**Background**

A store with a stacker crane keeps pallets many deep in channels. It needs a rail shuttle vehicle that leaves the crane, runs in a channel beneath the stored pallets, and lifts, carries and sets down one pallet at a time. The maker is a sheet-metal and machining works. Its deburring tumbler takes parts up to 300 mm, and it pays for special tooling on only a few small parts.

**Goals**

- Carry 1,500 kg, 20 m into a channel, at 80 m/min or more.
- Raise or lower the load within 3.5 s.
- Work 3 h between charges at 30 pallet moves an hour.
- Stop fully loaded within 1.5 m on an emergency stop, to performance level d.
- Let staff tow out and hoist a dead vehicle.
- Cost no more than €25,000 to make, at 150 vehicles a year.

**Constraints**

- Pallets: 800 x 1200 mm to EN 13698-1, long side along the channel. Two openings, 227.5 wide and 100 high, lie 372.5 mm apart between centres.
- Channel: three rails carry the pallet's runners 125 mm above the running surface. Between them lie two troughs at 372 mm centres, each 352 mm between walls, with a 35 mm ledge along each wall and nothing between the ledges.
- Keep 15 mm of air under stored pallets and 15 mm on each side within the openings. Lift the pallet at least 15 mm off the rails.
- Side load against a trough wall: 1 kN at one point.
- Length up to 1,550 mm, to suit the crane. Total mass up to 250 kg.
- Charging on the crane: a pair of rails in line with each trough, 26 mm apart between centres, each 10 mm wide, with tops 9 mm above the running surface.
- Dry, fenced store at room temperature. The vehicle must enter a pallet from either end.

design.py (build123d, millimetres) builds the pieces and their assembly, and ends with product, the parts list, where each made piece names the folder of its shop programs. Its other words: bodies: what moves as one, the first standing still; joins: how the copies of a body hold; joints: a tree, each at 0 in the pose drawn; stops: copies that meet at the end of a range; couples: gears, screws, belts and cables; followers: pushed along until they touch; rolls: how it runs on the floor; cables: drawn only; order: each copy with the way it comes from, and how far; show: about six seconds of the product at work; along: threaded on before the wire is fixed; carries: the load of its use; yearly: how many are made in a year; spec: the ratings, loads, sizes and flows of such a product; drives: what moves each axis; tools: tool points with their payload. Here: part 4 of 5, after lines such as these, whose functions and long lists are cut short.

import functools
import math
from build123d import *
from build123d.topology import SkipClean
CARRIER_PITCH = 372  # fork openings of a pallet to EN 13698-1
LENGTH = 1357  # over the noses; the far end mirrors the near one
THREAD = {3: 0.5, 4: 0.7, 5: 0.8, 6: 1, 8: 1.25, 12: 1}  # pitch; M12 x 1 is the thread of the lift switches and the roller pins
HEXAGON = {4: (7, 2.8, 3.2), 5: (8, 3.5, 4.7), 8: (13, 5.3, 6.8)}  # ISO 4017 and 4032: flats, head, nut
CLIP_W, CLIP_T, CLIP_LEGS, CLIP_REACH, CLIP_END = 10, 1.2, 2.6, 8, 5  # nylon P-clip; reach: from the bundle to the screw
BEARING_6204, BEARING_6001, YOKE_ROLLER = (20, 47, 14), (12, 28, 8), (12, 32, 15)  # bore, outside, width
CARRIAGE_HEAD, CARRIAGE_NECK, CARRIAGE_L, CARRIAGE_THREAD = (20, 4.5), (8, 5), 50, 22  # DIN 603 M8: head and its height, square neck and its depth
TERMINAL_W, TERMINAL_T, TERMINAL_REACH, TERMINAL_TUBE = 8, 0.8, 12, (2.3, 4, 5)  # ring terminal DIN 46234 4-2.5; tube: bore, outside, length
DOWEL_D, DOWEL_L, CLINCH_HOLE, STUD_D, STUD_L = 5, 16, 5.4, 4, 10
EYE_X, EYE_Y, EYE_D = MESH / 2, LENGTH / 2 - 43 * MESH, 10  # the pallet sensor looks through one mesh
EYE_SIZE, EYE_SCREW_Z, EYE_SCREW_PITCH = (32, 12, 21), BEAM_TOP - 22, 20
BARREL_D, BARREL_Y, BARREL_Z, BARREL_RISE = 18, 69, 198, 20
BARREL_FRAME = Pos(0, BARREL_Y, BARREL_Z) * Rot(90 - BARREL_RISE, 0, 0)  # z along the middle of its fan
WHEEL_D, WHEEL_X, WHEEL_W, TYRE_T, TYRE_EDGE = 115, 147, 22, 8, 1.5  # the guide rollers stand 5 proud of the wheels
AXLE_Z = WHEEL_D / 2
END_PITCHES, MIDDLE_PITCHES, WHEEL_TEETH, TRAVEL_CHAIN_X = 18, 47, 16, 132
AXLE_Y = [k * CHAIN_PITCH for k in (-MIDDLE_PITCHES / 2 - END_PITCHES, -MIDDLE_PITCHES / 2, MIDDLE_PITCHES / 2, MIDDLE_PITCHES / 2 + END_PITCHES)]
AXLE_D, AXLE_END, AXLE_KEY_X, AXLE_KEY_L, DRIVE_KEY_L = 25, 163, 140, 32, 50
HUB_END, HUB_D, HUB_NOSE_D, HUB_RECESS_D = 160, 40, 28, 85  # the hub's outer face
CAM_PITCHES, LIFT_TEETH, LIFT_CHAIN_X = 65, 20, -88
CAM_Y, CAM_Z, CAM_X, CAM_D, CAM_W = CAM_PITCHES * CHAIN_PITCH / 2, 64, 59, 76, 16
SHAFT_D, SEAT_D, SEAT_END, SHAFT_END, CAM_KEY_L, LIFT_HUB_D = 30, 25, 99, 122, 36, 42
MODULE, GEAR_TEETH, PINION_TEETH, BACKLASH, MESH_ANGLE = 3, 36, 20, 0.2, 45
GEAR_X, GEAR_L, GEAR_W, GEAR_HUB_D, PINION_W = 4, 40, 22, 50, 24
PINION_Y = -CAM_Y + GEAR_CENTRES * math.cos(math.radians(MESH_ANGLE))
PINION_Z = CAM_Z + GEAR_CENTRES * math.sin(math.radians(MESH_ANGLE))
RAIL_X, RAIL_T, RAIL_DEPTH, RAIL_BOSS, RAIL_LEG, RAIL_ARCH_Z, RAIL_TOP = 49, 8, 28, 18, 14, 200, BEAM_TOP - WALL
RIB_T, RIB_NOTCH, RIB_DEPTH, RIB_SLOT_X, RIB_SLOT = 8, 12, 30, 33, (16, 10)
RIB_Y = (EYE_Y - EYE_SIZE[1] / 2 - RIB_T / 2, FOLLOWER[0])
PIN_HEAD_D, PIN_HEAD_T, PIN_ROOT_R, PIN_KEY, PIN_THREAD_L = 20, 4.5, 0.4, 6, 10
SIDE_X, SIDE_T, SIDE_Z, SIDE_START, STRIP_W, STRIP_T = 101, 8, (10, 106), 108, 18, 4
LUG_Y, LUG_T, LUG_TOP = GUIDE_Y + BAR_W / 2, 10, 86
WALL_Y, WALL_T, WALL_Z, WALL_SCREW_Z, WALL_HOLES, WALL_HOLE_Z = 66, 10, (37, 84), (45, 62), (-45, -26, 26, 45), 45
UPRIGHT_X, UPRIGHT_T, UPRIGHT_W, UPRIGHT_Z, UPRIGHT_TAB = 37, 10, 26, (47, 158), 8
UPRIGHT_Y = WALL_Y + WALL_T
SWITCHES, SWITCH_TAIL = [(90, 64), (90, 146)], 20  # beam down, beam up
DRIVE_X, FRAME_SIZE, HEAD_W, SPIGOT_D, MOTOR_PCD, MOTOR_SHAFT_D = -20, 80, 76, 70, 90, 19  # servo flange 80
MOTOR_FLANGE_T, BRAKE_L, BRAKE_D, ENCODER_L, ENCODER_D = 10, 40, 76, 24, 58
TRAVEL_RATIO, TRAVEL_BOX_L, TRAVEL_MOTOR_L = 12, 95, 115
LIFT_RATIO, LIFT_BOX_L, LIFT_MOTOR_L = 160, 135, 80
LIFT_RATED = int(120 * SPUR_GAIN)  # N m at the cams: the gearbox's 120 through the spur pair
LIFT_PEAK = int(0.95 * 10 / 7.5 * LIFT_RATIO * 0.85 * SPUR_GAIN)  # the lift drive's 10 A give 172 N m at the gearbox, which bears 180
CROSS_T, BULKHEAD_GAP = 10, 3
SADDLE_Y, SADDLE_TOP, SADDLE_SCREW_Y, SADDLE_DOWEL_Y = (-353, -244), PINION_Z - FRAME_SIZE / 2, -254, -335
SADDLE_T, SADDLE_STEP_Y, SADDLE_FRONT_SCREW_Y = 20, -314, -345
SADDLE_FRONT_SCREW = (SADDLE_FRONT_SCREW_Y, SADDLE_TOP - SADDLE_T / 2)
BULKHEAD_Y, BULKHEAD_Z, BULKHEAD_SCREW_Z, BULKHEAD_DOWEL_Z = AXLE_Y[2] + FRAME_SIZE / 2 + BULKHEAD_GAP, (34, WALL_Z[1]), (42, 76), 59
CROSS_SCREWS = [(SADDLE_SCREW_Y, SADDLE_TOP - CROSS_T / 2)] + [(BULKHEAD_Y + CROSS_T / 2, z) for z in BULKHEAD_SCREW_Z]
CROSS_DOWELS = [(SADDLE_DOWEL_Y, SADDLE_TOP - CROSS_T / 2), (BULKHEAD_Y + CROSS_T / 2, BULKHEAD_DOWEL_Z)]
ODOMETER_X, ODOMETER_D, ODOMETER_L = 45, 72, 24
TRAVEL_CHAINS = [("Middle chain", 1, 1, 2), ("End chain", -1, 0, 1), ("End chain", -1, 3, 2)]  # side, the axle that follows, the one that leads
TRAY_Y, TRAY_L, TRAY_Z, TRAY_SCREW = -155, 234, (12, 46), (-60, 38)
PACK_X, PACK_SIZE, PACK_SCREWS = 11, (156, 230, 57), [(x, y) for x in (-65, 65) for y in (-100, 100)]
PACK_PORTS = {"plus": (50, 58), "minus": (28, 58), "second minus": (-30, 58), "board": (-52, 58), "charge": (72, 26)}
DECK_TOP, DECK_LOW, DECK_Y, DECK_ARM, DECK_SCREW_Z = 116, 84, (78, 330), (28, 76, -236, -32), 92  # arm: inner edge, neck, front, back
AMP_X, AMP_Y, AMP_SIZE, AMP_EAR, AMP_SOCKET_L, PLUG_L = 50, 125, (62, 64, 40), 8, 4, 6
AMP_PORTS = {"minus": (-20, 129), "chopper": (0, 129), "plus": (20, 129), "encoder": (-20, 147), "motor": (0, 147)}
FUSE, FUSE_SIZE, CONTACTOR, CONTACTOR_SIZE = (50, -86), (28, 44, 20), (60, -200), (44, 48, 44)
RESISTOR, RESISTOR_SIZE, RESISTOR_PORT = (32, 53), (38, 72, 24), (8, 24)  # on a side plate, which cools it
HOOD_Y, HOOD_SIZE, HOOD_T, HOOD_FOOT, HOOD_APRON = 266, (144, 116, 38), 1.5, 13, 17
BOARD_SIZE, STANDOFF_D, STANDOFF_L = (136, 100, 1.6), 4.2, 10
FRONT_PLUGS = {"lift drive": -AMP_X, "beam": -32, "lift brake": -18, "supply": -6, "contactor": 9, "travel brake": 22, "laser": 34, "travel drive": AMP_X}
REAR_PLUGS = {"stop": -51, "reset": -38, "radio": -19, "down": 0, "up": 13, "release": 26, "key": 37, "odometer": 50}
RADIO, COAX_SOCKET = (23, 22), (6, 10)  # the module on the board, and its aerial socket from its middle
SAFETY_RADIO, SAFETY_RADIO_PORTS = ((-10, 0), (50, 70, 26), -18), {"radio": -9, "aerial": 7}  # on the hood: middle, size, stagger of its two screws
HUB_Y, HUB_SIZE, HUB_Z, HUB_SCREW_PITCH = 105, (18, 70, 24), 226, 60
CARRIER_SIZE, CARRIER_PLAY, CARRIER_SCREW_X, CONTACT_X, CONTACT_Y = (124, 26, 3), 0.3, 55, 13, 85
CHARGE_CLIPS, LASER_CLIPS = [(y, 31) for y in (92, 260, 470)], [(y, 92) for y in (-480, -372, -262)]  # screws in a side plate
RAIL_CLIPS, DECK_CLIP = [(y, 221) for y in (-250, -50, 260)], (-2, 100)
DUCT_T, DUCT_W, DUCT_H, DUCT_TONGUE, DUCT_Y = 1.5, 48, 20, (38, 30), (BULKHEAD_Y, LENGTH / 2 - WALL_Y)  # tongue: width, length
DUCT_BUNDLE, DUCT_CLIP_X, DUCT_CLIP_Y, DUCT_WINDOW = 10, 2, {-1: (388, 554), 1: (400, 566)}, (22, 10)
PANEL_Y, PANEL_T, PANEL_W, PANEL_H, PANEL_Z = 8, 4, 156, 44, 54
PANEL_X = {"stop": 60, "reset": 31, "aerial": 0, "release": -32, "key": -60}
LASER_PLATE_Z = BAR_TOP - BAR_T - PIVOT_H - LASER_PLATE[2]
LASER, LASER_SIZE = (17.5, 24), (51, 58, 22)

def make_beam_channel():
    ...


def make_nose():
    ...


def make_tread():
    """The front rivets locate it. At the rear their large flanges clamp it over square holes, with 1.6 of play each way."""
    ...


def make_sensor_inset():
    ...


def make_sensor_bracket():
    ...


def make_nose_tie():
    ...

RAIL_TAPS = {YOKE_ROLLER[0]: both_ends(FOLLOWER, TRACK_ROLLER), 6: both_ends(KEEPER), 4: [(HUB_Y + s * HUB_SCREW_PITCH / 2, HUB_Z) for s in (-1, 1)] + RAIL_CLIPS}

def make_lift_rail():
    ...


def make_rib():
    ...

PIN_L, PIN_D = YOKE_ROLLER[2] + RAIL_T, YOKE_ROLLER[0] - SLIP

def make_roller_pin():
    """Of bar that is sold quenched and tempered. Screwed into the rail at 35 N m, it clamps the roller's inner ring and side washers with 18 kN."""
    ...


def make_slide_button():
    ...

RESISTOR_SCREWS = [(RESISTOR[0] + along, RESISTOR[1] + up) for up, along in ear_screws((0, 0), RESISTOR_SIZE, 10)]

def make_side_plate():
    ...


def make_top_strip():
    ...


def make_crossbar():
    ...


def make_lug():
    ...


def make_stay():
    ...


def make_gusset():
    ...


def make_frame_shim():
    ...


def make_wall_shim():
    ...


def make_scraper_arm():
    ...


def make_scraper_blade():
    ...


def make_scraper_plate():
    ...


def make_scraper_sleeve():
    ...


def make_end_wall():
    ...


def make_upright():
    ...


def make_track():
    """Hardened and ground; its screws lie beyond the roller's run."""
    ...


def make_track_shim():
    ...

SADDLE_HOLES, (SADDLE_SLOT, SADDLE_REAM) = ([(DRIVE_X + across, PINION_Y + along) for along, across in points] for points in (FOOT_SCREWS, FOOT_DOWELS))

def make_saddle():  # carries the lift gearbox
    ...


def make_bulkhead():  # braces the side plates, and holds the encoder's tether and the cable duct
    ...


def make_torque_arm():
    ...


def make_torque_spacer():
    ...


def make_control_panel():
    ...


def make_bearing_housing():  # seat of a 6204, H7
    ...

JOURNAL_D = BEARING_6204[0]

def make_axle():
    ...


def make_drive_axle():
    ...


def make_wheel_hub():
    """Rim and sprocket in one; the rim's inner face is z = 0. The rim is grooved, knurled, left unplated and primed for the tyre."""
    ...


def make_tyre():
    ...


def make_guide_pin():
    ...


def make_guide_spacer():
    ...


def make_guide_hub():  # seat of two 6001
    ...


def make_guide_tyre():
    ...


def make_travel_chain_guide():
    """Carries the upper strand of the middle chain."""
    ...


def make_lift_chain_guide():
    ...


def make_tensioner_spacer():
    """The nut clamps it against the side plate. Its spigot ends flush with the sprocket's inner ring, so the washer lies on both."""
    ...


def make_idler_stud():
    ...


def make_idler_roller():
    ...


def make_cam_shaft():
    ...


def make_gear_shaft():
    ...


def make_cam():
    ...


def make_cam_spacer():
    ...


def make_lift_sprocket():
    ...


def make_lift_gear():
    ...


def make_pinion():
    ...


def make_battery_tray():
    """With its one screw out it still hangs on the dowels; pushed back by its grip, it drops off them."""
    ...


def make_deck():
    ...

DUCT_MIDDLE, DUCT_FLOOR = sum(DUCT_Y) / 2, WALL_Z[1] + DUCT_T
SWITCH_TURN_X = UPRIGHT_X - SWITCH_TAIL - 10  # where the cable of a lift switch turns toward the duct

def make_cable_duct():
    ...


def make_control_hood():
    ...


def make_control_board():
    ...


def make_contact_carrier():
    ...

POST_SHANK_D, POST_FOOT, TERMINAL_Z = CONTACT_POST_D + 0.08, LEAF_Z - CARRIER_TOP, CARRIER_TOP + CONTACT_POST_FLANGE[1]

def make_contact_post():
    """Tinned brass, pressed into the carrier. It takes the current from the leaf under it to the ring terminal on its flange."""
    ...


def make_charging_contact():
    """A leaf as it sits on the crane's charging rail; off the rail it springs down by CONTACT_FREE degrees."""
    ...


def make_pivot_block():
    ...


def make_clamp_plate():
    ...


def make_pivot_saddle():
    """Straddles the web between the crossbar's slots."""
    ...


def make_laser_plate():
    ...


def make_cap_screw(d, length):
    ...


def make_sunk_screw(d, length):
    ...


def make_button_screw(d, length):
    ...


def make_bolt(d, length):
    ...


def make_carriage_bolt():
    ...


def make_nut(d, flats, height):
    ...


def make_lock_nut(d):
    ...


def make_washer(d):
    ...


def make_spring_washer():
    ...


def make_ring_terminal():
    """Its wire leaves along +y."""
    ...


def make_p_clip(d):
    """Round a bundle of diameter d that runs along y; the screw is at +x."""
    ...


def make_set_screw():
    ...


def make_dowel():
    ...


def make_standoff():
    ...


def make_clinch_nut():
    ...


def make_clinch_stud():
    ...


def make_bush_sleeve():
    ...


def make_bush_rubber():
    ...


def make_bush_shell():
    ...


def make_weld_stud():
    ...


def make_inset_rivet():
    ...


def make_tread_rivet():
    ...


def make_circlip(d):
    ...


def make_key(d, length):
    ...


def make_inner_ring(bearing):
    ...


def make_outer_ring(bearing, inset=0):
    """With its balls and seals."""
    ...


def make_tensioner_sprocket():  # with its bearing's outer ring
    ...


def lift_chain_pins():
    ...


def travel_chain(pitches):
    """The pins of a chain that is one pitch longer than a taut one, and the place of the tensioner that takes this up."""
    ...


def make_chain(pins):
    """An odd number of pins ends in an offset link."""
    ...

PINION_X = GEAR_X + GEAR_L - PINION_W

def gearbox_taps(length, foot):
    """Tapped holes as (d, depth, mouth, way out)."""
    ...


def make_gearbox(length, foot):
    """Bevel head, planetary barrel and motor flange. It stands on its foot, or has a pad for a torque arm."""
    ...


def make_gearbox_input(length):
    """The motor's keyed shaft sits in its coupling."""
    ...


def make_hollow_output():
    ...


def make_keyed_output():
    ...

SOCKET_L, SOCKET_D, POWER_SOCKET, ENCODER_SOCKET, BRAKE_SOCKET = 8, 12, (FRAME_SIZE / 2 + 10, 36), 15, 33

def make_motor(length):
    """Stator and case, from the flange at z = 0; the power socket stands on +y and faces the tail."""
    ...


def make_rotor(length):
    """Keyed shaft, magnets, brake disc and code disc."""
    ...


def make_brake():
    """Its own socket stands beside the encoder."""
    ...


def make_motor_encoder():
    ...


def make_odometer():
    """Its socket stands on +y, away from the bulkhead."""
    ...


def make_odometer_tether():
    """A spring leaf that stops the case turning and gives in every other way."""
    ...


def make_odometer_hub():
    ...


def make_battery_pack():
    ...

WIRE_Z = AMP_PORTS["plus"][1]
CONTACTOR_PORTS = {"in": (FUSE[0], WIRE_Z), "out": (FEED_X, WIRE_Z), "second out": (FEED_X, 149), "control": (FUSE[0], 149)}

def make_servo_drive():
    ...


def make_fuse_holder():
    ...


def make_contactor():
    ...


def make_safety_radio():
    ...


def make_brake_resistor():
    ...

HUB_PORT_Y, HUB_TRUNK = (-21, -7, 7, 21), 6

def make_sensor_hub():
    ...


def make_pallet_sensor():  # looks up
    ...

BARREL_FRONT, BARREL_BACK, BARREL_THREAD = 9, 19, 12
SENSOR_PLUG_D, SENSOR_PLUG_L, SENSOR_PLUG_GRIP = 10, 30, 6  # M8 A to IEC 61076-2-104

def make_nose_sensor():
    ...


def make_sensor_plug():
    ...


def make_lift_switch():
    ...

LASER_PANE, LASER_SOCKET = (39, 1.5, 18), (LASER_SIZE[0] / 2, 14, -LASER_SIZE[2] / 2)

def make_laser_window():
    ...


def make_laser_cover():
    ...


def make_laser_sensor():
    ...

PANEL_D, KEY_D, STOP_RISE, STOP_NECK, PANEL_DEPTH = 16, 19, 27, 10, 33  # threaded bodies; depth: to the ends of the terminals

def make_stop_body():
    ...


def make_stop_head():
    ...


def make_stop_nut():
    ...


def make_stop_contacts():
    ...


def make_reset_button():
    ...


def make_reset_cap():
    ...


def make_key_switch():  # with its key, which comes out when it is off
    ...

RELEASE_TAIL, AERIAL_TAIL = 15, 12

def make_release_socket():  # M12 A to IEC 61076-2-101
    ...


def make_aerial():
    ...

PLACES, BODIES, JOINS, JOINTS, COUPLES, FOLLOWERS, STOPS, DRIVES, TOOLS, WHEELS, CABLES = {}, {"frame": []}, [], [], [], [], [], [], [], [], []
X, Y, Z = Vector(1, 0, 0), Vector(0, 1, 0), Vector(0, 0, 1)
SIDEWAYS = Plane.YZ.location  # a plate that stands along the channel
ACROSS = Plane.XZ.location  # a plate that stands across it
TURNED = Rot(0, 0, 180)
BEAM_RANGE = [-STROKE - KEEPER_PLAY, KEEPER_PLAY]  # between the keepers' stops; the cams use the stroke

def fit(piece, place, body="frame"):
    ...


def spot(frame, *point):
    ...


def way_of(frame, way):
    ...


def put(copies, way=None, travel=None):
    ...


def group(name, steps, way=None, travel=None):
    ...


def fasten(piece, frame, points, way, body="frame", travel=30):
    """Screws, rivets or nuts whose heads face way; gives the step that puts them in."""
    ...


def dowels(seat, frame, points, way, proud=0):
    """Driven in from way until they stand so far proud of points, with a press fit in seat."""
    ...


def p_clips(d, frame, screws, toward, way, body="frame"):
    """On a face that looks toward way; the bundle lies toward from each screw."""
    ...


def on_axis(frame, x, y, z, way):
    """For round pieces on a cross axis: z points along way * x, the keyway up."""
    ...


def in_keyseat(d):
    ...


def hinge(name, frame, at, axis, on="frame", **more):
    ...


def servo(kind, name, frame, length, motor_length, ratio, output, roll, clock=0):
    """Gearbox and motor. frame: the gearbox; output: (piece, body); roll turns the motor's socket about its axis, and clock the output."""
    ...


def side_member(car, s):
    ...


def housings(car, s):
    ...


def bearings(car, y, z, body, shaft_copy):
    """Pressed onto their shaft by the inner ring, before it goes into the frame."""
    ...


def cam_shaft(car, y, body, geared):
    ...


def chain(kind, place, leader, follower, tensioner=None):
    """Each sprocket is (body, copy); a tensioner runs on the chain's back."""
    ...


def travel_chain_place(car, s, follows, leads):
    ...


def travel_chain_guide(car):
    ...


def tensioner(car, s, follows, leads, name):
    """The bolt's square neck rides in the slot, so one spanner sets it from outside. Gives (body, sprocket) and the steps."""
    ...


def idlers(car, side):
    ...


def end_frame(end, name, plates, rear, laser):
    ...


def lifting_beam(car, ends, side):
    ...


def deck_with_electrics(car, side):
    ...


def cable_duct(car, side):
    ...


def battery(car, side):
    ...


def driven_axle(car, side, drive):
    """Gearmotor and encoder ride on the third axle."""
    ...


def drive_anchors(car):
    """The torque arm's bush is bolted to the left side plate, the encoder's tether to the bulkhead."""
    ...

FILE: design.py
def carrier(side, sign):
    car = Pos(sign * CARRIER_PITCH / 2, 0, 0)
    ends = [(car * Pos(0, -LENGTH / 2, 0), "front"), (car * TURNED * Pos(0, -LENGTH / 2, 0), "rear")]
    axle_bodies = [hinge(f"{side} travel" if k == 2 else f"{side} axle {k + 1}", car, (0, y, AXLE_Z), X) for k, y in enumerate(AXLE_Y)]
    lift, rear_cams = hinge(f"{side} lift", car, (0, -CAM_Y, CAM_Z), X, range=[0, 180]), hinge(f"{side} rear cams", car, (0, CAM_Y, CAM_Z), X)
    pinion_body = hinge(f"{side} pinion", car, (DRIVE_X, PINION_Y, PINION_Z), X)
    (left_plate, left_member), (right_plate, right_member) = side_member(car, -1), side_member(car, 1)
    right_member += [*p_clips(8, car, [(SIDE_X, y, z) for y, z in CHARGE_CLIPS], -Z, -X), put(fit("Brake resistor", on_axis(car, SIDE_X, *RESISTOR, -1)), -X, 30),
                     fasten("Screw M4x10", car, [(SIDE_X - 3, y, z) for y, z in RESISTOR_SCREWS], -X)]
    if side == "left":
        right_member += p_clips(3, car, [(SIDE_X, y, z) for y, z in LASER_CLIPS], Z, -X)

    # axles and cam shafts go into the left side's housings
    steps = [*left_member, *idlers(car, side), *housings(car, -1)]
    for k, (y, body) in enumerate(zip(AXLE_Y, axle_bodies)):
        if k == 2:
            steps += group(body, driven_axle(car, side, body), X, 80)
        else:
            axle = fit("Axle", on_axis(car, 0, y, AXLE_Z, 1), body)
            steps += group(body, [put(axle), *bearings(car, y, AXLE_Z, body, axle)], X, 80)
    front_steps, cams, front_sprocket, gear = cam_shaft(car, -CAM_Y, lift, True)
    rear_steps, _, rear_sprocket, _ = cam_shaft(car, CAM_Y, rear_cams, False)
    saddle, bulkhead = fit("Saddle", car * Pos(0, 0, SADDLE_TOP - SADDLE_T)), fit("Bulkhead", car * Pos(0, BULKHEAD_Y + CROSS_T, 0) * ACROSS)
    across = lambda s: [*[dowels(member, car, [(s * (SIDE_X + SIDE_T), *at)], X * s) for member, at in zip((saddle, bulkhead), CROSS_DOWELS)],
                        fasten("Screw M6x20", car, [(s * (SIDE_X + SIDE_T), y, z) for y, z in CROSS_SCREWS], X * s), fasten("Screw M8x20", car, [(s * (SIDE_X + SIDE_T), *SADDLE_FRONT_SCREW)], X * s)]
    steps += [*group(f"{side} gear shaft", front_steps, X, 40), *group(f"{side} cam shaft", rear_steps, X, 40), put([saddle, bulkhead], Z, 70), *across(-1), *drive_anchors(car),
              *group(f"{side} outer member", right_member, X, 80), *housings(car, 1), *across(1)]
    tensioners = [tensioner(car, s, follows, leads, f"{side} tensioner {k}") for k, (_, s, follows, leads) in enumerate(TRAVEL_CHAINS, 1)]
    steps += [step for _, fitting in tensioners for step in fitting]

    # lift drive
    clock = 180 / PINION_TEETH  # a tooth of the pinion stands in a gap of the gear
    at_pinion = lambda x: on_axis(car, x, PINION_Y, PINION_Z, 1) * Rot(0, 0, clock)
    lift_steps, lift_gearbox, lift_motor = servo("Lift", lift, car * Pos(DRIVE_X, PINION_Y, PINION_Z) * SIDEWAYS, LIFT_BOX_L, LIFT_MOTOR_L, LIFT_RATIO, ("Lift gearbox output", pinion_body), 0, clock)
    pinion = fit("Pinion", at_pinion(PINION_X), pinion_body)
    lift_steps.append(dowels(lift_gearbox, car, [(x, y, SADDLE_TOP) for x, y in (SADDLE_SLOT, SADDLE_REAM)], -Z, DOWEL_L / 2))
    COUPLES.insert(0, {"follows": pinion_body, "drive": lift, "ratio": -GEAR_TEETH / PINION_TEETH, "between": [pinion, gear]})
    DRIVES.append({"joint": lift, "by": lift_motor, "rated": LIFT_RATED, "peak": LIFT_PEAK, "speed": 3000 * 6 / LIFT_RATIO * PINION_TEETH / GEAR_TEETH, "brake": True})
    steps += [*group(f"{side} lift gearmotor", lift_steps, Z, 60), fasten("Screw M6x30", car, [(x, y, SADDLE_TOP - SADDLE_T) for x, y in SADDLE_HOLES], -Z),
              {**put(pinion), "path": [list(X * (PINION_W + 5)), list(Z * 70)]}, put(fit("Circlip 25", at_pinion(PINION_X + PINION_W), pinion_body), X, 15),
              chain("Lift chain", car * Pos(LIFT_CHAIN_X, -CAM_Y, CAM_Z) * SIDEWAYS, (lift, front_sprocket), (rear_cams, rear_sprocket))]

    # ends
    uprights = []
    for (end, name), plates in zip(ends, ((left_plate, right_plate), (right_plate, left_plate))):
        pair, end_steps = end_frame(end, f"{side} {name}", plates, name == "rear", laser=(side, name) == ("left", "front"))
        uprights += pair
        steps += end_steps

    # electrics and chain guide
    steps += [*cable_duct(car, side), *deck_with_electrics(car, side), *battery(car, side), *travel_chain_guide(car)]

    # wheels, then their chains: the end pairs of axles on one side, the middle pair on the other
    hubs = {}
    for s in (-1, 1):
        for k, (y, body) in enumerate(zip(AXLE_Y, axle_bodies)):
            at = lambda x: on_axis(car, s * x, y, AXLE_Z, s)
            hubs[s, k], tyre = fit("Wheel hub", at(WHEEL_X), body), fit("Tyre", at(WHEEL_X), body)
            JOINS.append([tyre, hubs[s, k], "overmould"])  # moulded in place, though the order puts it on
            WHEELS.append([body, tyre])
            steps += [put(fit("Key 6x6x32", at(AXLE_KEY_X) * in_keyseat(JOURNAL_D), body), Z, 15), *group(f"{body} wheel {(3 + s) // 2}", [put(hubs[s, k]), put(tyre, X * s, 30)], X * s, 60),
                      put(fit("Circlip 20", at(HUB_END), body), X * s, 25)]
    for (kind, s, follows, leads), (idler, _) in zip(TRAVEL_CHAINS, tensioners):
        steps.append(chain(kind, travel_chain_place(car, s, follows, leads), *[(axle_bodies[k], hubs[s, k]) for k in (leads, follows)], idler))

    # beam
    rollers, keepers, beam_steps = lifting_beam(car, ends, side)
    FOLLOWERS.append({"joint": f"{side} beam", "between": [rollers[0], cams[0]], "toward": -1})
    STOPS.extend({"joint": f"{side} beam", "at": at, "between": [keepers[0]["put"][0], uprights[0]]} for at in BEAM_RANGE)
    return steps + beam_steps + keepers


ORDER = [*group("left carrier", carrier("left", -1)), *group("right carrier", carrier("right", 1), X, 100)]


# ================================================================ cables
POWER_WIRE, MOTOR_CABLE, BUS_CABLE, LEAD_CABLE, SENSOR_CABLE, COAX = 5, 7, 5, 4, 3, 2
PACK_PLUG_Y, AMP_FRONT, AMP_BACK = TRAY_Y + PACK_SIZE[1] / 2 + PLUG_L, AMP_Y - AMP_SIZE[1] / 2 - AMP_SOCKET_L, AMP_Y + AMP_SIZE[1] / 2 + AMP_SOCKET_L
BOARD_FRONT, BOARD_BACK, PACK_PLUG_ROOM = HOOD_Y - BOARD_SIZE[1] / 2, HOOD_Y + BOARD_SIZE[1] / 2, 48
OVER_DECK_Z = DECK_TOP + 5


def in_clip(d):
    """The middle of a P-clip's bundle: from its screw, and off its face."""
    return d / 2 + CLIP_REACH, d / 2 + CLIP_T


def stations(d, frame, corners, body="frame"):
    """The points of a cable through corners, each rounded to a little over three diameters."""
    points = [Vector(c) for c in corners]
    ways = [(b - a).normalized() for a, b in zip(points, points[1:])]
    run = [(points[0], ways[0])]
    for corner, a, b in zip(points[1:], ways, ways[1:]):
        lead = 3.3 * d * math.tan(math.radians(a.get_angle(b) / 2))
        run += [(corner - a * lead, a), (corner + b * lead, b)]
    return [[body, spot(frame, *p), way_of(frame, w)] for p, w in [*run, (points[-1], ways[-1])]]


def lay(d, colour, frame, corners, body="frame", after=()):
    CABLES.append({"d": d, "finish": f"{colour} rubber", "through": [*after, *stations(d, frame, corners, body)]})


def out_of(point, y):
    """A socket that faces along y, and the cable's first corner at y."""
    return [point, (point[0], y, point[2])]


def into(point, y):
    return out_of(point, y)[::-1]


def between_drives(start, plug):
    """Along the lane between the two drives to a socket at the board's front."""
    return out_of(start, AMP_BACK + 8) + into(plug, BOARD_FRONT - 16)


def power_cables(car):
    pack = {name: (x, PACK_PLUG_Y, z) for name, (x, z) in PACK_PORTS.items()}
    contactor = {name: (x, CONTACTOR[1] + CONTACTOR_SIZE[1] / 2 + AMP_SOCKET_L, z) for name, (x, z) in CONTACTOR_PORTS.items()}
    lift, travel = ({name: (s * AMP_X + x, AMP_FRONT, z) for name, (x, z) in AMP_PORTS.items()} for s in (-1, 1))
    fuse_out, fuse_in = ((FUSE[0], FUSE[1] + s * (FUSE_SIZE[1] / 2 + AMP_SOCKET_L), WIRE_Z) for s in (-1, 1))
    plug = {name: (x, BOARD_FRONT, WIRE_Z) for name, x in FRONT_PLUGS.items()}
    turn = PACK_PLUG_Y + PACK_PLUG_ROOM
    lay(POWER_WIRE, "red", car, out_of(pack["plus"], turn) + into(fuse_in, turn))
    lay(POWER_WIRE, "red", car, [fuse_out, contactor["in"]])
    lay(POWER_WIRE, "red", car, [contactor["out"], travel["plus"]])
    lay(POWER_WIRE, "red", car, [*out_of(contactor["second out"], -45), (12, -45, 122), (lift["plus"][0], -12, 122), (lift["plus"][0], 25, 122), *into(lift["plus"], 55)])
    lay(POWER_WIRE, "black", car, out_of(pack["minus"], turn) + into(travel["minus"], turn))
    lay(POWER_WIRE, "black", car, out_of(pack["second minus"], turn) + into(lift["minus"], turn))
    lay(BUS_CABLE, "grey", car, out_of(pack["board"], turn - 18) + between_drives((-3, turn - 18, 133), plug["supply"]))
    lay(BUS_CABLE, "grey", car, [*out_of(contactor["control"], -150), (30, -110, 140), *out_of((30, -75, 140), -55), *between_drives((5, -20, 140), plug["contactor"])])
    resistor = (SIDE_X - RESISTOR_SIZE[2] - AMP_SOCKET_L, RESISTOR[0] + RESISTOR_PORT[1], RESISTOR[1] + RESISTOR_PORT[0])
    lay(BUS_CABLE, "white", car, [resistor, (travel["chopper"][0], *resistor[1:]), *into(travel["chopper"], resistor[1])])
    for name in ("lift drive", "travel drive"):
        lay(BUS_CABLE, "violet", car, out_of(plug[name], AMP_BACK))

    # motors: power, brake, encoder
    flange, socket = AXLE_Y[2] - TRAVEL_BOX_L, POWER_SOCKET[1] / 2
    tail = flange - TRAVEL_MOTOR_L - BRAKE_L - SOCKET_L
    lay(MOTOR_CABLE, "orange", car, out_of((DRIVE_X + POWER_SOCKET[0], flange - TRAVEL_MOTOR_L / 2 - socket, AXLE_Z), 110) + out_of((38, 85, AXLE_Z), 36) + into(travel["motor"], 36))
    lay(LEAD_CABLE, "black", car, out_of((DRIVE_X + BRAKE_SOCKET, tail, AXLE_Z), 15) + between_drives((DRIVE_X + BRAKE_SOCKET, 15, 140), plug["travel brake"]))
    lay(BUS_CABLE, "green", car, out_of((DRIVE_X + ENCODER_SOCKET, tail - ENCODER_L, AXLE_Z), -18) + into(travel["encoder"], -18))
    flange = PINION_Y + LIFT_BOX_L
    tail = flange + LIFT_MOTOR_L + BRAKE_L + SOCKET_L
    lay(MOTOR_CABLE, "orange", car, out_of((DRIVE_X, flange + LIFT_MOTOR_L / 2 + socket, PINION_Z + POWER_SOCKET[0]), -70) + into(lift["motor"], 0))
    lay(LEAD_CABLE, "black", car, out_of((DRIVE_X, tail, PINION_Z + BRAKE_SOCKET), -60) + between_drives((-4, -10, 148), plug["lift brake"]))
    lay(BUS_CABLE, "green", car, out_of((DRIVE_X, tail + ENCODER_L, PINION_Z + ENCODER_SOCKET), -42) + into(lift["encoder"], -10))

    # charging contacts, clipped along the side plate
    reach, off = in_clip(2 * LEAD_CABLE)
    for s, colour in ((-1, "black"), (1, "red")):
        z, terminal = CHARGE_CLIPS[0][1] - reach - s * LEAD_CABLE / 2, (s * CONTACT_X, LENGTH / 2 - CONTACT_Y - TERMINAL_REACH, TERMINAL_Z + TERMINAL_TUBE[1] / 2)
        socket = (pack["charge"][0], PACK_PLUG_Y, pack["charge"][2] - s * LEAD_CABLE / 2)
        lay(LEAD_CABLE, colour, car, [*out_of(socket, turn), *out_of((SIDE_X - off, 60, z), 494 + 6 * s), (terminal[0], 540, 36), *into(terminal, 560)])


def sensor_cables(car, beam):
    socket, under_deck, plug = (ODOMETER_X, AXLE_Y[2] - ODOMETER_D / 2 - SOCKET_L, AXLE_Z), 102, (REAR_PLUGS["odometer"], BOARD_BACK, WIRE_Z)
    lay(LEAD_CABLE, "violet", car, [*out_of(socket, 220), (ODOMETER_X, 220, under_deck), (plug[0], 345, under_deck), *into(plug, 345)])

    # in the beam, through the ribs and along a rail to the distributor
    reach, off = in_clip(2 * SENSOR_CABLE)
    hub_face, barrel = HUB_SIZE[0] - RAIL_X + PLUG_L, lambda depth: (BARREL_FRAME * Pos(0, 0, -depth)).position
    for s, ports in ((1, HUB_PORT_Y[:2]), (-1, HUB_PORT_Y[:1:-1])):
        at = lambda x, y, z: (s * x, s * (y - LENGTH / 2), z)
        eye = [at(EYE_X, EYE_Y + EYE_SIZE[1] / 2 + PLUG_L + y, HUB_Z) for y in (0, 15)]
        nose = [at(*barrel(BARREL_BACK - SENSOR_PLUG_GRIP + SENSOR_PLUG_L + run)) for run in (0, 11)]
        for start, side, y, port in ((eye, -1, RIB_Y[1] - 25, ports[0]), (nose, 1, RIB_Y[0] - 16, ports[1])):
            lane, z = RIB_SLOT_X + 2.5 * side, RAIL_CLIPS[0][1] + reach + side * SENSOR_CABLE / 2
            clipped = [at(s * (RAIL_X - off), RIB_Y[1] + 85 - 25 * side, z), (RAIL_X - off, HUB_Y + port, z)]
            lay(SENSOR_CABLE, "grey", car, [*start, at(s * lane, y, HUB_Z), at(s * lane, RIB_Y[1] + 15, HUB_Z), *clipped, (0, HUB_Y + port, HUB_Z), (hub_face, HUB_Y + port, HUB_Z)], beam)

    # a free loop follows the lift
    trunk, to_board = (HUB_SIZE[0] / 2 - RAIL_X, HUB_Y - HUB_SIZE[1] / 2 - PLUG_L, HUB_Z - HUB_TRUNK), (FRONT_PLUGS["beam"], BOARD_FRONT, WIRE_Z)
    reach, off = in_clip(BUS_CABLE)
    lay(BUS_CABLE, "grey", car, between_drives((DECK_CLIP[0] - reach, 72, DECK_TOP + off), to_board), after=stations(BUS_CABLE, car, out_of(trunk, 55), beam))


def duct_cables(car):
    """Down the duct to the lift switches, and on over the rear wall and down behind the panel. The safety radio has a loop of its own."""
    plug = {name: (x, BOARD_BACK, WIRE_Z) for name, x in REAR_PLUGS.items()}
    (middle, size, _), (reach, off) = SAFETY_RADIO, in_clip(DUCT_BUNDLE)
    radio = {name: (middle[0] + x, HOOD_Y + size[1] / 2 + AMP_SOCKET_L, DECK_TOP + HOOD_SIZE[2] + size[2] / 2) for name, x in SAFETY_RADIO_PORTS.items()}
    lay(BUS_CABLE, "violet", car, out_of(plug["radio"], BOARD_BACK + 26) + into(radio["radio"], BOARD_BACK + 26))

    def in_duct(start, s, aside, up, end):
        later = 6 * (up > 0)  # the upper layer of each bundle comes down behind the lower
        return [*out_of(start, BOARD_BACK + 18 + later), *out_of((s * (DUCT_CLIP_X + reach + aside), DUCT_Y[0] + 24 + later, DUCT_FLOOR + off + up), end)]

    def to_panel(d, colour, run, x, depth):
        gap = LENGTH / 2 - (LUG_Y + WALL_Y) / 2
        lay(d, colour, car, [*run, (x, gap, run[-1][2]), *into((x, LENGTH / 2 - PANEL_Y - depth, PANEL_Z), gap)])

    duct_end, module = LENGTH / 2 - UPRIGHT_Y - 4, (RADIO[0] + COAX_SOCKET[0], HOOD_Y + RADIO[1] + COAX_SOCKET[1], WIRE_Z + 5)
    for name, colour, s, aside, depth in (("stop", "yellow", -1, 2, PANEL_DEPTH), ("reset", "blue", -1, -2, PANEL_DEPTH), ("release", "black", 1, -2, RELEASE_TAIL), ("key", "grey", 1, 2, PANEL_DEPTH)):
        to_panel(LEAD_CABLE, colour, in_duct(plug[name], s, aside, -2, duct_end), -PANEL_X[name], depth)
    for s, start, name, (y, z) in zip((-1, 1), (radio["aerial"], module), ("down", "up"), SWITCHES):
        to_panel(COAX, "black", in_duct(start, s, 1.8, 1.6, duct_end), s * COAX, AERIAL_TAIL)
        run, turn = in_duct(plug[name], s, -1.3, 1.9, DUCT_CLIP_Y[1][1] + 9), (s * SWITCH_TURN_X, LENGTH / 2 - y)
        lay(SENSOR_CABLE, "grey", car, [*run, (*turn, run[-1][2]), (*turn, z), (s * (UPRIGHT_X - SWITCH_TAIL), turn[1], z)])


def laser_cable(car):
    x, y, z, (reach, off) = LASER[0] + LASER_SOCKET[0] + PLUG_L, LASER[1] + LASER_SOCKET[1] - LENGTH / 2, LASER_PLATE_Z + LASER_SOCKET[2], in_clip(SENSOR_CABLE)
    lane, lane_z = 86, WALL_Z[1] + 6
    over_wall = [(x, y, z), (x + 16, y, z), (x + 16, y + 20.5, z), (x + 16, y + 20.5, lane_z), *out_of((lane, y + 50, lane_z), -540)]
    clipped = out_of((SIDE_X - off, -505, LASER_CLIPS[0][1] + reach), LASER_CLIPS[-1][0] + 8)
    lay(SENSOR_CABLE, "violet", car, [*over_wall, *clipped, *out_of((lane, -228, lane_z + 10), 25), (14, 25, lane_z + 10),
                                      *between_drives((14, 55, OVER_DECK_Z), (FRONT_PLUGS["laser"], BOARD_FRONT, WIRE_Z))])


CARS = {side: Pos(s * CARRIER_PITCH / 2, 0, 0) for side, s in (("left", -1), ("right", 1))}
for side, frame in CARS.items():
    power_cables(frame)
    sensor_cables(frame, f"{side} beam")
    duct_cables(frame)
laser_cable(CARS["left"])


def copies(piece, shape):
    return [place * shape for place in PLACES[piece]]


if __name__ == "__main__":
    assembly = Compound(children=[
        *copies("Beam channel", make_beam_channel()),  # Beam channel
        *copies("Nose", make_nose()),  # Nose
        *copies("Tread", make_tread()),  # Tread
        *copies("Sensor inset", make_sensor_inset()),  # Sensor inset
        *copies("Sensor bracket", make_sensor_bracket()),  # Sensor bracket
        *copies("Nose tie", make_nose_tie()),  # Nose tie
        *copies("Lift rail", make_lift_rail()),  # Lift rail
        *copies("Rib", make_rib()),  # Rib
        *copies("Roller pin", make_roller_pin()),  # Roller pin
        *copies("Slide button", make_slide_button()),  # Slide button
        *copies("Side plate", make_side_plate()),  # Side plate
        *copies("Top strip", make_top_strip()),  # Top strip
        *copies("Crossbar", make_crossbar()),  # Crossbar
        *copies("Lug", make_lug()),  # Lug
        *copies("Stay", make_stay()),  # Stay
        *copies("Gusset", make_gusset()),  # Gusset
        *copies("Scraper arm", make_scraper_arm()),  # Scraper arm
        *copies("Scraper blade", make_scraper_blade()),  # Scraper blade
        *copies("Scraper plate", make_scraper_plate()),  # Scraper plate
        *copies("Scraper sleeve", make_scraper_sleeve()),  # Scraper sleeve
        *copies("End wall", make_end_wall()),  # End wall
        *copies("Upright", make_upright()),  # Upright
        *copies("Saddle", make_saddle()),  # Saddle
        *copies("Bulkhead", make_bulkhead()),  # Bulkhead
        *copies("Torque arm", make_torque_arm()),  # Torque arm
        *copies("Control panel", make_control_panel()),  # Control panel
        *copies("Bearing housing", make_bearing_housing()),  # Bearing housing
        *copies("Axle", make_axle()),  # Axle
        *copies("Drive axle", make_drive_axle()),  # Drive axle
        *copies("Wheel hub", make_wheel_hub()),  # Wheel hub
        *copies("Tyre", make_tyre()),  # Tyre
        *copies("Guide pin", make_guide_pin()),  # Guide pin
        *copies("Guide spacer", make_guide_spacer()),  # Guide spacer
        *copies("Guide hub", make_guide_hub()),  # Guide hub
        *copies("Guide tyre", make_guide_tyre()),  # Guide tyre
        *copies("Travel chain guide", make_travel_chain_guide()),  # Travel chain guide
        *copies("Lift chain guide", make_lift_chain_guide()),  # Lift chain guide
        *copies("Tensioner spacer", make_tensioner_spacer()),  # Tensioner spacer
        *copies("Torque spacer", make_torque_spacer()),  # Torque spacer
        *copies("Idler stud", make_idler_stud()),  # Idler stud
        *copies("Idler roller", make_idler_roller()),  # Idler roller
        *copies("Cam shaft", make_cam_shaft()),  # Cam shaft
        *copies("Gear shaft", make_gear_shaft()),  # Gear shaft
        *copies("Cam", make_cam()),  # Cam
        *copies("Cam spacer", make_cam_spacer()),  # Cam spacer
        *copies("Lift sprocket", make_lift_sprocket()),  # Lift sprocket
        *copies("Lift gear", make_lift_gear()),  # Lift gear
        *copies("Pinion", make_pinion()),  # Pinion
        *copies("Battery tray", make_battery_tray()),  # Battery tray
        *copies("Deck", make_deck()),  # Deck
        *copies("Control hood", make_control_hood()),  # Control hood
        *copies("Control board", make_control_board()),  # Control board
        *copies("Contact carrier", make_contact_carrier()),  # Contact carrier
        *copies("Charging contact", make_charging_contact()),  # Charging contact
        *copies("Pivot block", make_pivot_block()),  # Pivot block
        *copies("Clamp plate", make_clamp_plate()),  # Clamp plate
        *copies("Pivot saddle", make_pivot_saddle()),  # Pivot saddle
        *copies("Laser plate", make_laser_plate()),  # Laser plate
        *copies("Track", make_track()),  # Track
        *copies("Track shim", make_track_shim()),  # Track shim
        *copies("Frame shim", make_frame_shim()),  # Frame shim
        *copies("Wall shim", make_wall_shim()),  # Wall shim
        *copies("Cable duct", make_cable_duct()),  # Cable duct
        *copies("Contact post", make_contact_post()),  # Contact post
        *copies("Screw M3x8", make_cap_screw(3, 8)),  # Screw M3x8
        *copies("Screw M3x20", make_cap_screw(3, 20)),  # Screw M3x20
        *copies("Screw M4x8", make_cap_screw(4, 8)),  # Screw M4x8
        *copies("Screw M4x10", make_cap_screw(4, 10)),  # Screw M4x10
        *copies("Screw M4x12", make_cap_screw(4, 12)),  # Screw M4x12
        *copies("Screw M4x20", make_cap_screw(4, 20)),  # Screw M4x20
        *copies("Screw M4x25", make_cap_screw(4, 25)),  # Screw M4x25
        *copies("Screw M4x35", make_cap_screw(4, 35)),  # Screw M4x35
        *copies("Screw M5x12", make_cap_screw(5, 12)),  # Screw M5x12
        *copies("Screw M5x20", make_cap_screw(5, 20)),  # Screw M5x20
        *copies("Screw M5x40", make_cap_screw(5, 40)),  # Screw M5x40
        *copies("Screw M6x16", make_cap_screw(6, 16)),  # Screw M6x16
        *copies("Screw M6x20", make_cap_screw(6, 20)),  # Screw M6x20
        *copies("Screw M6x30", make_cap_screw(6, 30)),  # Screw M6x30
        *copies("Screw M8x20", make_cap_screw(8, 20)),  # Screw M8x20
        *copies("Screw M8x65", make_cap_screw(8, 65)),  # Screw M8x65
        *copies("Button screw M5x8", make_button_screw(5, 8)),  # Button screw M5x8
        *copies("Sunk screw M3x10", make_sunk_screw(3, 10)),  # Sunk screw M3x10
        *copies("Sunk screw M4x12", make_sunk_screw(4, 12)),  # Sunk screw M4x12
        *copies("Sunk screw M6x16", make_sunk_screw(6, 16)),  # Sunk screw M6x16
        *copies("Sunk screw M6x25", make_sunk_screw(6, 25)),  # Sunk screw M6x25
        *copies("Black screw M4x8", make_sunk_screw(4, 8)),  # Black screw M4x8
        *copies("Bolt M5x20", make_bolt(5, 20)),  # Bolt M5x20
        *copies("Bolt M8x25", make_bolt(8, 25)),  # Bolt M8x25
        *copies("Carriage bolt M8x50", make_carriage_bolt()),  # Carriage bolt M8x50
        *copies("Lock nut M4", make_lock_nut(4)),  # Lock nut M4
        *copies("Lock nut M8", make_lock_nut(8)),  # Lock nut M8
        *copies("Washer M4", make_washer(4)),  # Washer M4
        *copies("Washer M5", make_washer(5)),  # Washer M5
        *copies("Washer M8", make_washer(8)),  # Washer M8
        *copies("Spring washer M4", make_spring_washer()),  # Spring washer M4
        *copies("Ring terminal", make_ring_terminal()),  # Ring terminal
        *copies("P-clip 3", make_p_clip(3)),  # P-clip 3
        *copies("P-clip 5", make_p_clip(5)),  # P-clip 5
        *copies("P-clip 6", make_p_clip(6)),  # P-clip 6
        *copies("P-clip 8", make_p_clip(8)),  # P-clip 8
        *copies("P-clip 10", make_p_clip(10)),  # P-clip 10
        *copies("Nut M4", make_nut(4, *HEXAGON[4][::2])),  # Nut M4
        *copies("Nut M5", make_nut(5, *HEXAGON[5][::2])),  # Nut M5
        *copies("Set screw", make_set_screw()),  # Set screw
        *copies("Dowel", make_dowel()),  # Dowel
        *copies("Clinch nut", make_clinch_nut()),  # Clinch nut
        *copies("Standoff", make_standoff()),  # Standoff
        *copies("Clinch stud", make_clinch_stud()),  # Clinch stud
        *copies("Weld stud", make_weld_stud()),  # Weld stud
        *copies("Inset rivet", make_inset_rivet()),  # Inset rivet
        *copies("Tread rivet", make_tread_rivet()),  # Tread rivet
        *copies("Circlip 12", make_circlip(12)),  # Circlip 12
        *copies("Circlip 20", make_circlip(20)),  # Circlip 20
        *copies("Circlip 25", make_circlip(25)),  # Circlip 25
        *copies("Circlip 30", make_circlip(30)),  # Circlip 30
        *copies("Key 6x6x32", make_key(JOURNAL_D, AXLE_KEY_L)),  # Key 6x6x32
        *copies("Key 8x7x36", make_key(SEAT_D, CAM_KEY_L)),  # Key 8x7x36
        *copies("Key 8x7x50", make_key(AXLE_D, DRIVE_KEY_L)),  # Key 8x7x50

        *copies("Bearing 6204 inner", make_inner_ring(BEARING_6204)),  # Bearing 6204 inner
        *copies("Bearing 6204 outer", make_outer_ring(BEARING_6204)),  # Bearing 6204 outer
        *copies("Bearing 6001 inner", make_inner_ring(BEARING_6001)),  # Bearing 6001 inner
        *copies("Bearing 6001 outer", make_outer_ring(BEARING_6001)),  # Bearing 6001 outer
        *copies("Yoke roller inner", make_inner_ring(YOKE_ROLLER)),  # Yoke roller inner
        *copies("Yoke roller outer", make_outer_ring(YOKE_ROLLER, 0.5)),  # Yoke roller outer
        *copies("Torque bush shell", make_bush_shell()),  # Torque bush shell
        *copies("Torque bush rubber", make_bush_rubber()),  # Torque bush rubber
        *copies("Torque bush sleeve", make_bush_sleeve()),  # Torque bush sleeve
        *copies("Tensioner sprocket", make_tensioner_sprocket()),  # Tensioner sprocket
        *copies("Tensioner sprocket inner", make_inner_ring(BEARING_6001)),  # Tensioner sprocket inner
        *copies("End chain", make_chain(travel_chain(END_PITCHES)[0])),  # End chain
        *copies("Middle chain", make_chain(travel_chain(MIDDLE_PITCHES)[0])),  # Middle chain
        *copies("Lift chain", make_chain(lift_chain_pins())),  # Lift chain
        *copies("Travel gearbox", make_gearbox(TRAVEL_BOX_L, False)),  # Travel gearbox
        *copies("Travel gearbox input", make_gearbox_input(TRAVEL_BOX_L)),  # Travel gearbox input
        *copies("Travel gearbox output", make_hollow_output()),  # Travel gearbox output
        *copies("Travel motor", make_motor(TRAVEL_MOTOR_L)),  # Travel motor
        *copies("Travel rotor", make_rotor(TRAVEL_MOTOR_L)),  # Travel rotor
        *copies("Travel brake", make_brake()),  # Travel brake
        *copies("Travel encoder", make_motor_encoder()),  # Travel encoder
        *copies("Lift gearbox", make_gearbox(LIFT_BOX_L, True)),  # Lift gearbox
        *copies("Lift gearbox input", make_gearbox_input(LIFT_BOX_L)),  # Lift gearbox input
        *copies("Lift gearbox output", make_keyed_output()),  # Lift gearbox output
        *copies("Lift motor", make_motor(LIFT_MOTOR_L)),  # Lift motor
        *copies("Lift rotor", make_rotor(LIFT_MOTOR_L)),  # Lift rotor
        *copies("Lift brake", make_brake()),  # Lift brake
        *copies("Lift encoder", make_motor_encoder()),  # Lift encoder
        *copies("Axle encoder", make_odometer()),  # Axle encoder
        *copies("Axle encoder hub", make_odometer_hub()),  # Axle encoder hub
        *copies("Axle encoder tether", make_odometer_tether()),  # Axle encoder tether
        *copies("Battery pack", make_battery_pack()),  # Battery pack
        *copies("Servo drive", make_servo_drive()),  # Servo drive
        *copies("Lift drive", make_servo_drive()),  # Lift drive
        *copies("Brake resistor", make_brake_resistor()),  # Brake resistor
        *copies("Fuse holder", make_fuse_holder()),  # Fuse holder
        *copies("Contactor", make_contactor()),  # Contactor
        *copies("Safety radio", make_safety_radio()),  # Safety radio
        *copies("Sensor hub", make_sensor_hub()),  # Sensor hub
        *copies("Pallet sensor", make_pallet_sensor()),  # Pallet sensor
        *copies("Nose sensor", make_nose_sensor()),  # Nose sensor
        *copies("Sensor nut", make_nut(BARREL_D, 24, 4)),  # Sensor nut
        *copies("Sensor plug", make_sensor_plug()),  # Sensor plug
        *copies("Lift switch", make_lift_switch()),  # Lift switch
        *copies("Aerial nut", make_nut(12, 17, 4)),  # Aerial nut
        *copies("Laser sensor", make_laser_sensor()),  # Laser sensor
        *copies("Laser window", make_laser_window()),  # Laser window
        *copies("Laser cover", make_laser_cover()),  # Laser cover
        *copies("Stop button", make_stop_body()),  # Stop button
        *copies("Stop button head", make_stop_head()),  # Stop button head
        *copies("Stop button nut", make_stop_nut()),  # Stop button nut
        *copies("Stop button contacts", make_stop_contacts()),  # Stop button contacts
        *copies("Reset button", make_reset_button()),  # Reset button
        *copies("Reset button cap", make_reset_cap()),  # Reset button cap
        *copies("Reset button nut", make_nut(PANEL_D, 19, 3)),  # Reset button nut
        *copies("Key switch", make_key_switch()),  # Key switch
        *copies("Key switch nut", make_nut(KEY_D, 22, 3)),  # Key switch nut
        *copies("Release socket", make_release_socket()),  # Release socket
        *copies("Release socket nut", make_nut(PANEL_D, 19, 3)),  # Release socket nut
        *copies("Aerial", make_aerial()),  # Aerial
    ])

ORANGE, ZINC, BLACK, GREY = "#ec651b paint", "zinc steel", "blackened steel", "dark grey paint"
YOKE = "yoke-type track roller NATV12-PP, needle bearing 12 x 32 x 15"
TENSIONER = "idler sprocket 08B-1, 11 hardened teeth, on a sealed ball bearing 6001"
TRAVEL_SERVO = "brushless servo motor 48 V 750 W, 3000 rpm, 2.4 N m, flange 80, with 24 V spring-applied brake 4 N m and encoder"
LIFT_SERVO = "brushless servo motor 48 V 300 W, 3000 rpm, 0.95 N m at 7.5 A, flange 80, with 24 V spring-applied brake 4 N m and encoder"
TRAVEL_GEARBOX = "right-angle planetary gearbox size 80, 12:1, hollow shaft 25, side flange, 80 N m"
LIFT_GEARBOX = "right-angle planetary gearbox size 80, 160:1, keyed shaft 25 in taper roller bearings for 6 kN radial, 120 N m, 180 peak"
ODOMETER = "multiturn absolute encoder, hollow shaft 25, spring tether, CANopen, 24 V 40 mA"
NOSE_SENSOR = "multi-zone time-of-flight sensor M18 x 1, short body, 45 degree field, 0.02 to 2.5 m, M8 plug, 24 V 30 mA"
DISTANCE_SENSOR = "laser distance sensor, 30 m, CANopen, 24 V 80 mA"
STOP_BUTTON = "emergency stop button 16 mm, 30 mm head, twist release, 2 NC, panel to 4"
RESET_BUTTON = "panel push button 16 mm, momentary, flush, changeover, 3 A"
KEY_SWITCH = "panel key switch 19 mm, 2 positions, maintained, 1 NO, solder tabs"
RELEASE_SOCKET = "circular connector M12 A, 3 pins, panel, front mount, 4 A"
TORQUE_BUSH = "rubber-metal bush 8 x 25 x 20, sleeve 24 long"


def made(piece, material, finish, **more):
    return {"folder": piece.lower().replace(" ", "_"), "material": material, "finish": finish, **more}


def bought(name, finish, material=None, grams=None, threads=None, **more):
    return {key: value for key, value in {"bought": name, "finish": finish, "material": material, "grams": grams, "threads": threads, **more}.items() if value}


def thread(male, d, pitch, start, end):
    return {"male": male, "d": d, "pitch": pitch, "from": [0, 0, start], "to": [0, 0, end]}


def tapped(taps):
    return [{"male": False, "d": d, "pitch": THREAD[d], "from": list(mouth), "to": list(Vector(mouth) - Vector(way) * depth)} for d, depth, mouth, way in taps]


product = {
    "name": "Twin-beam pallet channel shuttle",
    "yearly": 150,
    "pieces": {
        "Beam channel": made("Beam channel", "mild steel S235", ORANGE),
        "Nose": made("Nose", "mild steel S235", ORANGE),
        "Tread": made("Tread", "stainless steel 304", "stainless steel"),
        "Sensor inset": made("Sensor inset", "aluminium 5052-H32", "#2f74d6 paint"),
        "Sensor bracket": made("Sensor bracket", "steel DC01", BLACK),
        "Nose tie": made("Nose tie", "structural steel S355", ZINC),
        "Lift rail": made("Lift rail", "structural steel S355", ZINC, threads=tapped([(YOKE_ROLLER[0], RAIL_T, (y, z, 0), (0, 0, -1)) for y, z in RAIL_TAPS[YOKE_ROLLER[0]]])),
        "Rib": made("Rib", "structural steel S355", ZINC),
        "Roller pin": made("Roller pin", "alloy steel 42CrMo4", BLACK, threads=[thread(True, YOKE_ROLLER[0], 1, PIN_L, PIN_L - PIN_THREAD_L)]),
        "Slide button": made("Slide button", "acetal (POM)", "white plastic"),
        "Side plate": made("Side plate", "structural steel S355", ZINC),
        "Top strip": made("Top strip", "mild steel S235", ZINC),
        "Crossbar": made("Crossbar", "structural steel S355", ZINC),
        "Lug": made("Lug", "structural steel S355", ZINC),
        "Stay": made("Stay", "mild steel S235", ZINC),
        "Gusset": made("Gusset", "structural steel S355", ZINC),
        "Scraper arm": made("Scraper arm", "structural steel S355", ZINC),
        "Scraper blade": made("Scraper blade", "rubber NBR", "black rubber"),
        "Scraper plate": made("Scraper plate", "mild steel S235", ZINC),
        "Scraper sleeve": made("Scraper sleeve", "aluminium 6061-T6", "aluminium"),
        "End wall": made("End wall", "structural steel S355", BLACK),
        "Upright": made("Upright", "structural steel S355", BLACK),
        "Saddle": made("Saddle", "structural steel S355", BLACK),
        "Bulkhead": made("Bulkhead", "structural steel S355", BLACK),
        "Torque arm": made("Torque arm", "structural steel S355", BLACK),
        "Control panel": made("Control panel", "mild steel S235", ZINC),
        "Bearing housing": made("Bearing housing", "steel C45", ZINC),
        "Axle": made("Axle", "alloy steel 42CrMo4", BLACK),
        "Drive axle": made("Drive axle", "alloy steel 42CrMo4", BLACK),
        "Wheel hub": made("Wheel hub", "steel C45", ZINC),
        "Tyre": made("Tyre", "TPU", "#7d4f3b plastic"),
        "Guide pin": made("Guide pin", "steel C45", ZINC),
        "Guide spacer": made("Guide spacer", "free-cutting steel 11SMnPb30", ZINC),
        "Guide hub": made("Guide hub", "free-cutting steel 11SMnPb30", ZINC),
        "Guide tyre": made("Guide tyre", "TPU", "#a2571f plastic"),
        "Travel chain guide": made("Travel chain guide", "HDPE", "#1d6b3a plastic"),
        "Lift chain guide": made("Lift chain guide", "acetal (POM)", "white plastic"),
        "Tensioner spacer": made("Tensioner spacer", "steel C45", ZINC),
        "Torque spacer": made("Torque spacer", "free-cutting steel 11SMnPb30", ZINC),
        "Idler stud": made("Idler stud", "free-cutting steel 11SMnPb30", ZINC),
        "Idler roller": made("Idler roller", "acetal (POM)", "white plastic"),
        "Cam shaft": made("Cam shaft", "alloy steel 42CrMo4", BLACK),
        "Gear shaft": made("Gear shaft", "alloy steel 42CrMo4", BLACK),
        "Cam": made("Cam", "case-hardening steel 16MnCr5", "steel"),
        "Cam spacer": made("Cam spacer", "free-cutting steel 11SMnPb30", ZINC),
        "Lift sprocket": made("Lift sprocket", "steel C45", BLACK),
        "Lift gear": made("Lift gear", "alloy steel 42CrMo4", BLACK),
        "Pinion": made("Pinion", "alloy steel 42CrMo4", BLACK),
        "Battery tray": made("Battery tray", "steel DC01", GREY),
        "Deck": made("Deck", "steel DC01", GREY),
        "Control hood": made("Control hood", "aluminium 5052-H32", "aluminium"),
        "Control board": made("Control board", "FR4", "green plastic"),
        "Contact carrier": made("Contact carrier", "phenolic laminate", "#c79a6b plastic"),
        "Charging contact": made("Charging contact", "phosphor bronze", "phosphor bronze", flexible=True),
        "Pivot block": made("Pivot block", "aluminium 6061-T6", "aluminium"),
        "Clamp plate": made("Clamp plate", "mild steel S235", ZINC),
        "Pivot saddle": made("Pivot saddle", "acetal (POM)", "black plastic"),
        "Laser plate": made("Laser plate", "aluminium 6061-T6", "aluminium"),
        "Track": made("Track", "tool steel O1", "steel"),
        "Track shim": made("Track shim", "stainless steel 304", "stainless steel"),
        "Frame shim": made("Frame shim", "stainless steel 304", "stainless steel"),
        "Wall shim": made("Wall shim", "stainless steel 304", "stainless steel"),
        "Cable duct": made("Cable duct", "steel DC01", GREY),
        "Contact post": made("Contact post", "brass C360", "tin"),
        "Screw M3x8": bought("ISO4762 M3x8", ZINC),
        "Screw M3x20": bought("ISO4762 M3x20", ZINC),
        "Screw M4x8": bought("ISO4762 M4x8", ZINC),
        "Screw M4x10": bought("ISO4762 M4x10", ZINC),
        "Screw M4x12": bought("ISO4762 M4x12", ZINC),
        "Screw M4x20": bought("ISO4762 M4x20", ZINC),
        "Screw M4x25": bought("ISO4762 M4x25", ZINC),
        "Screw M4x35": bought("ISO4762 M4x35", ZINC),
        "Screw M5x12": bought("ISO4762 M5x12", ZINC),
        "Screw M5x20": bought("ISO4762 M5x20", ZINC),
        "Screw M5x40": bought("ISO4762 M5x40", ZINC),
        "Screw M6x16": bought("ISO4762 M6x16", ZINC),
        "Screw M6x20": bought("ISO4762 M6x20", ZINC),
        "Screw M6x30": bought("ISO4762 M6x30", ZINC),
        "Screw M8x20": bought("ISO4762 M8x20", ZINC),
        "Screw M8x65": bought("ISO4762 M8x65", ZINC),
        "Button screw M5x8": bought("ISO7380 M5x8", ZINC),
        "Sunk screw M3x10": bought("ISO10642 M3x10", ZINC),
        "Sunk screw M4x12": bought("ISO10642 M4x12", ZINC),
        "Sunk screw M6x16": bought("ISO10642 M6x16", ZINC),
        "Sunk screw M6x25": bought("ISO10642 M6x25", ZINC),
        "Black screw M4x8": bought("ISO10642 M4x8", BLACK),
        "Bolt M5x20": bought("ISO4017 M5x20", ZINC),
        "Bolt M8x25": bought("ISO4017 M8x25", ZINC),
        "Carriage bolt M8x50": bought("carriage bolt M8 x 50, DIN 603, class 8.8, zinc plated", ZINC, "steel", 25, [thread(True, 8, THREAD[8], CARRIAGE_THREAD - CARRIAGE_L, -CARRIAGE_L)]),
        "Lock nut M4": bought("ISO10511 M4", ZINC),
        "Lock nut M8": bought("ISO7040 M8", ZINC),
        "Washer M4": bought("ISO7089 M4", ZINC),
        "Washer M5": bought("large washer ISO 7093, 5.3 x 15 x 1.2", ZINC, "steel", 1.5),
        "Washer M8": bought("ISO7089 M8", ZINC),
        "Spring washer M4": bought("spring lock washer M4, DIN 127 B, 4.1 x 7.6 x 0.9", ZINC, "spring steel", 0.2),
        "Ring terminal": bought("crimp ring terminal DIN 46234 4-2.5, 2.5 mm2, M4", "tin", "copper, tinned", 0.8),
        "P-clip 3": bought("nylon P-clip 3 mm, 10 wide, M4, black", "black plastic", "PA6", 0.5),
        "P-clip 5": bought("nylon P-clip 5 mm, 10 wide, M4, black", "black plastic", "PA6", 0.6),
        "P-clip 6": bought("nylon P-clip 6 mm, 10 wide, M4, black", "black plastic", "PA6", 0.65),
        "P-clip 8": bought("nylon P-clip 8 mm, 10 wide, M4, black", "black plastic", "PA6", 0.75),
        "P-clip 10": bought("nylon P-clip 10 mm, 10 wide, M4, black", "black plastic", "PA6", 0.85),
        "Nut M4": bought("ISO4032 M4", ZINC),
        "Nut M5": bought("ISO4032 M5", ZINC),
        "Set screw": bought("ISO4026 M4x6", BLACK),
        "Dowel": bought("ISO2338 5x16", "steel"),
        "Clinch nut": bought("CLINCH M4", ZINC),
        "Standoff": bought("STANDOFF M3x10", ZINC),
        "Clinch stud": bought("STUD M4x10", ZINC),
        "Weld stud": bought("weld stud ISO 13918 PT M5 x 30", ZINC, "steel", 5, [thread(True, 5, 0.8, -2, -30)]),
        "Inset rivet": bought("blind rivet 4 x 12, 90 degree countersunk head, aluminium, grip 6.5 to 8.5", "aluminium", "aluminium", 0.9, set=True),
        "Tread rivet": bought("blind rivet 4.8 x 10, large flange, aluminium, grip 4 to 6", "aluminium", "aluminium", 1.5, set=True),
        "Circlip 12": bought("shaft circlip DIN 471 12 x 1, groove 11.5 x 1.1", BLACK, "spring steel", 0.5, flexible=True),
        "Circlip 20": bought("shaft circlip DIN 471 20 x 1.2, groove 19 x 1.3", BLACK, "spring steel", 1.3, flexible=True),
        "Circlip 25": bought("shaft circlip DIN 471 25 x 1.2, groove 23.9 x 1.3", BLACK, "spring steel", 1.9, flexible=True),
        "Circlip 30": bought("shaft circlip DIN 471 30 x 1.5, groove 28.6 x 1.6", BLACK, "spring steel", 3.3, flexible=True),
        "Key 6x6x32": bought("parallel key DIN6885 A 6 x 6 x 32, steel C45", "steel", "steel C45", 9),
        "Key 8x7x36": bought("parallel key DIN6885 A 8 x 7 x 36, steel C45", "steel", "steel C45", 15),
        "Key 8x7x50": bought("parallel key DIN6885 A 8 x 7 x 50, steel C45", "steel", "steel C45", 21),
        "Bearing 6204 inner": bought("BEARING 6204", "steel"),
        "Bearing 6204 outer": bought("BEARING 6204", "steel"),
        "Bearing 6001 inner": bought("BEARING 6001", "steel"),
        "Bearing 6001 outer": bought("BEARING 6001", "steel"),
        "Yoke roller inner": bought(YOKE, "steel", "bearing steel 100Cr6", 18),
        "Yoke roller outer": bought(YOKE, "steel", "bearing steel 100Cr6", 53),
        "Torque bush shell": bought(TORQUE_BUSH, ZINC, "steel", 12),
        "Torque bush rubber": bought(TORQUE_BUSH, "black rubber", "rubber NR", 6),
        "Torque bush sleeve": bought(TORQUE_BUSH, ZINC, "steel", 15),
        "Tensioner sprocket": bought(TENSIONER, BLACK, "steel C45", 62),
        "Tensioner sprocket inner": bought(TENSIONER, "steel", "bearing steel 100Cr6", 7),
        "End chain": bought("roller chain 08B-1, simplex, 53 pitches with an offset link", "nickel", "steel", 472),
        "Middle chain": bought("roller chain 08B-1, simplex, 111 pitches with an offset link", "nickel", "steel", 988),
        "Lift chain": bought("roller chain 08B-1, simplex, 152 pitches", "nickel", "steel", 1353),
        "Travel gearbox": bought(TRAVEL_GEARBOX, GREY, "aluminium and steel", 2300, tapped(gearbox_taps(TRAVEL_BOX_L, False))),
        "Travel gearbox input": bought(TRAVEL_GEARBOX, "steel", "steel", 250),
        "Travel gearbox output": bought(TRAVEL_GEARBOX, "steel", "steel", 650),
        "Travel motor": bought(TRAVEL_SERVO, "black paint", "aluminium and steel", 1800),
        "Travel rotor": bought(TRAVEL_SERVO, "steel", "steel", 650),
        "Travel brake": bought(TRAVEL_SERVO, ZINC, "steel", 550),
        "Travel encoder": bought(TRAVEL_SERVO, "black plastic", "PBT-GF30", 80),
        "Lift gearbox": bought(LIFT_GEARBOX, GREY, "aluminium and steel", 3000, tapped(gearbox_taps(LIFT_BOX_L, True))),
        "Lift gearbox input": bought(LIFT_GEARBOX, "steel", "steel", 300),
        "Lift gearbox output": bought(LIFT_GEARBOX, "steel", "steel", 900),
        "Lift motor": bought(LIFT_SERVO, "black paint", "aluminium and steel", 1150),
        "Lift rotor": bought(LIFT_SERVO, "steel", "steel", 470),
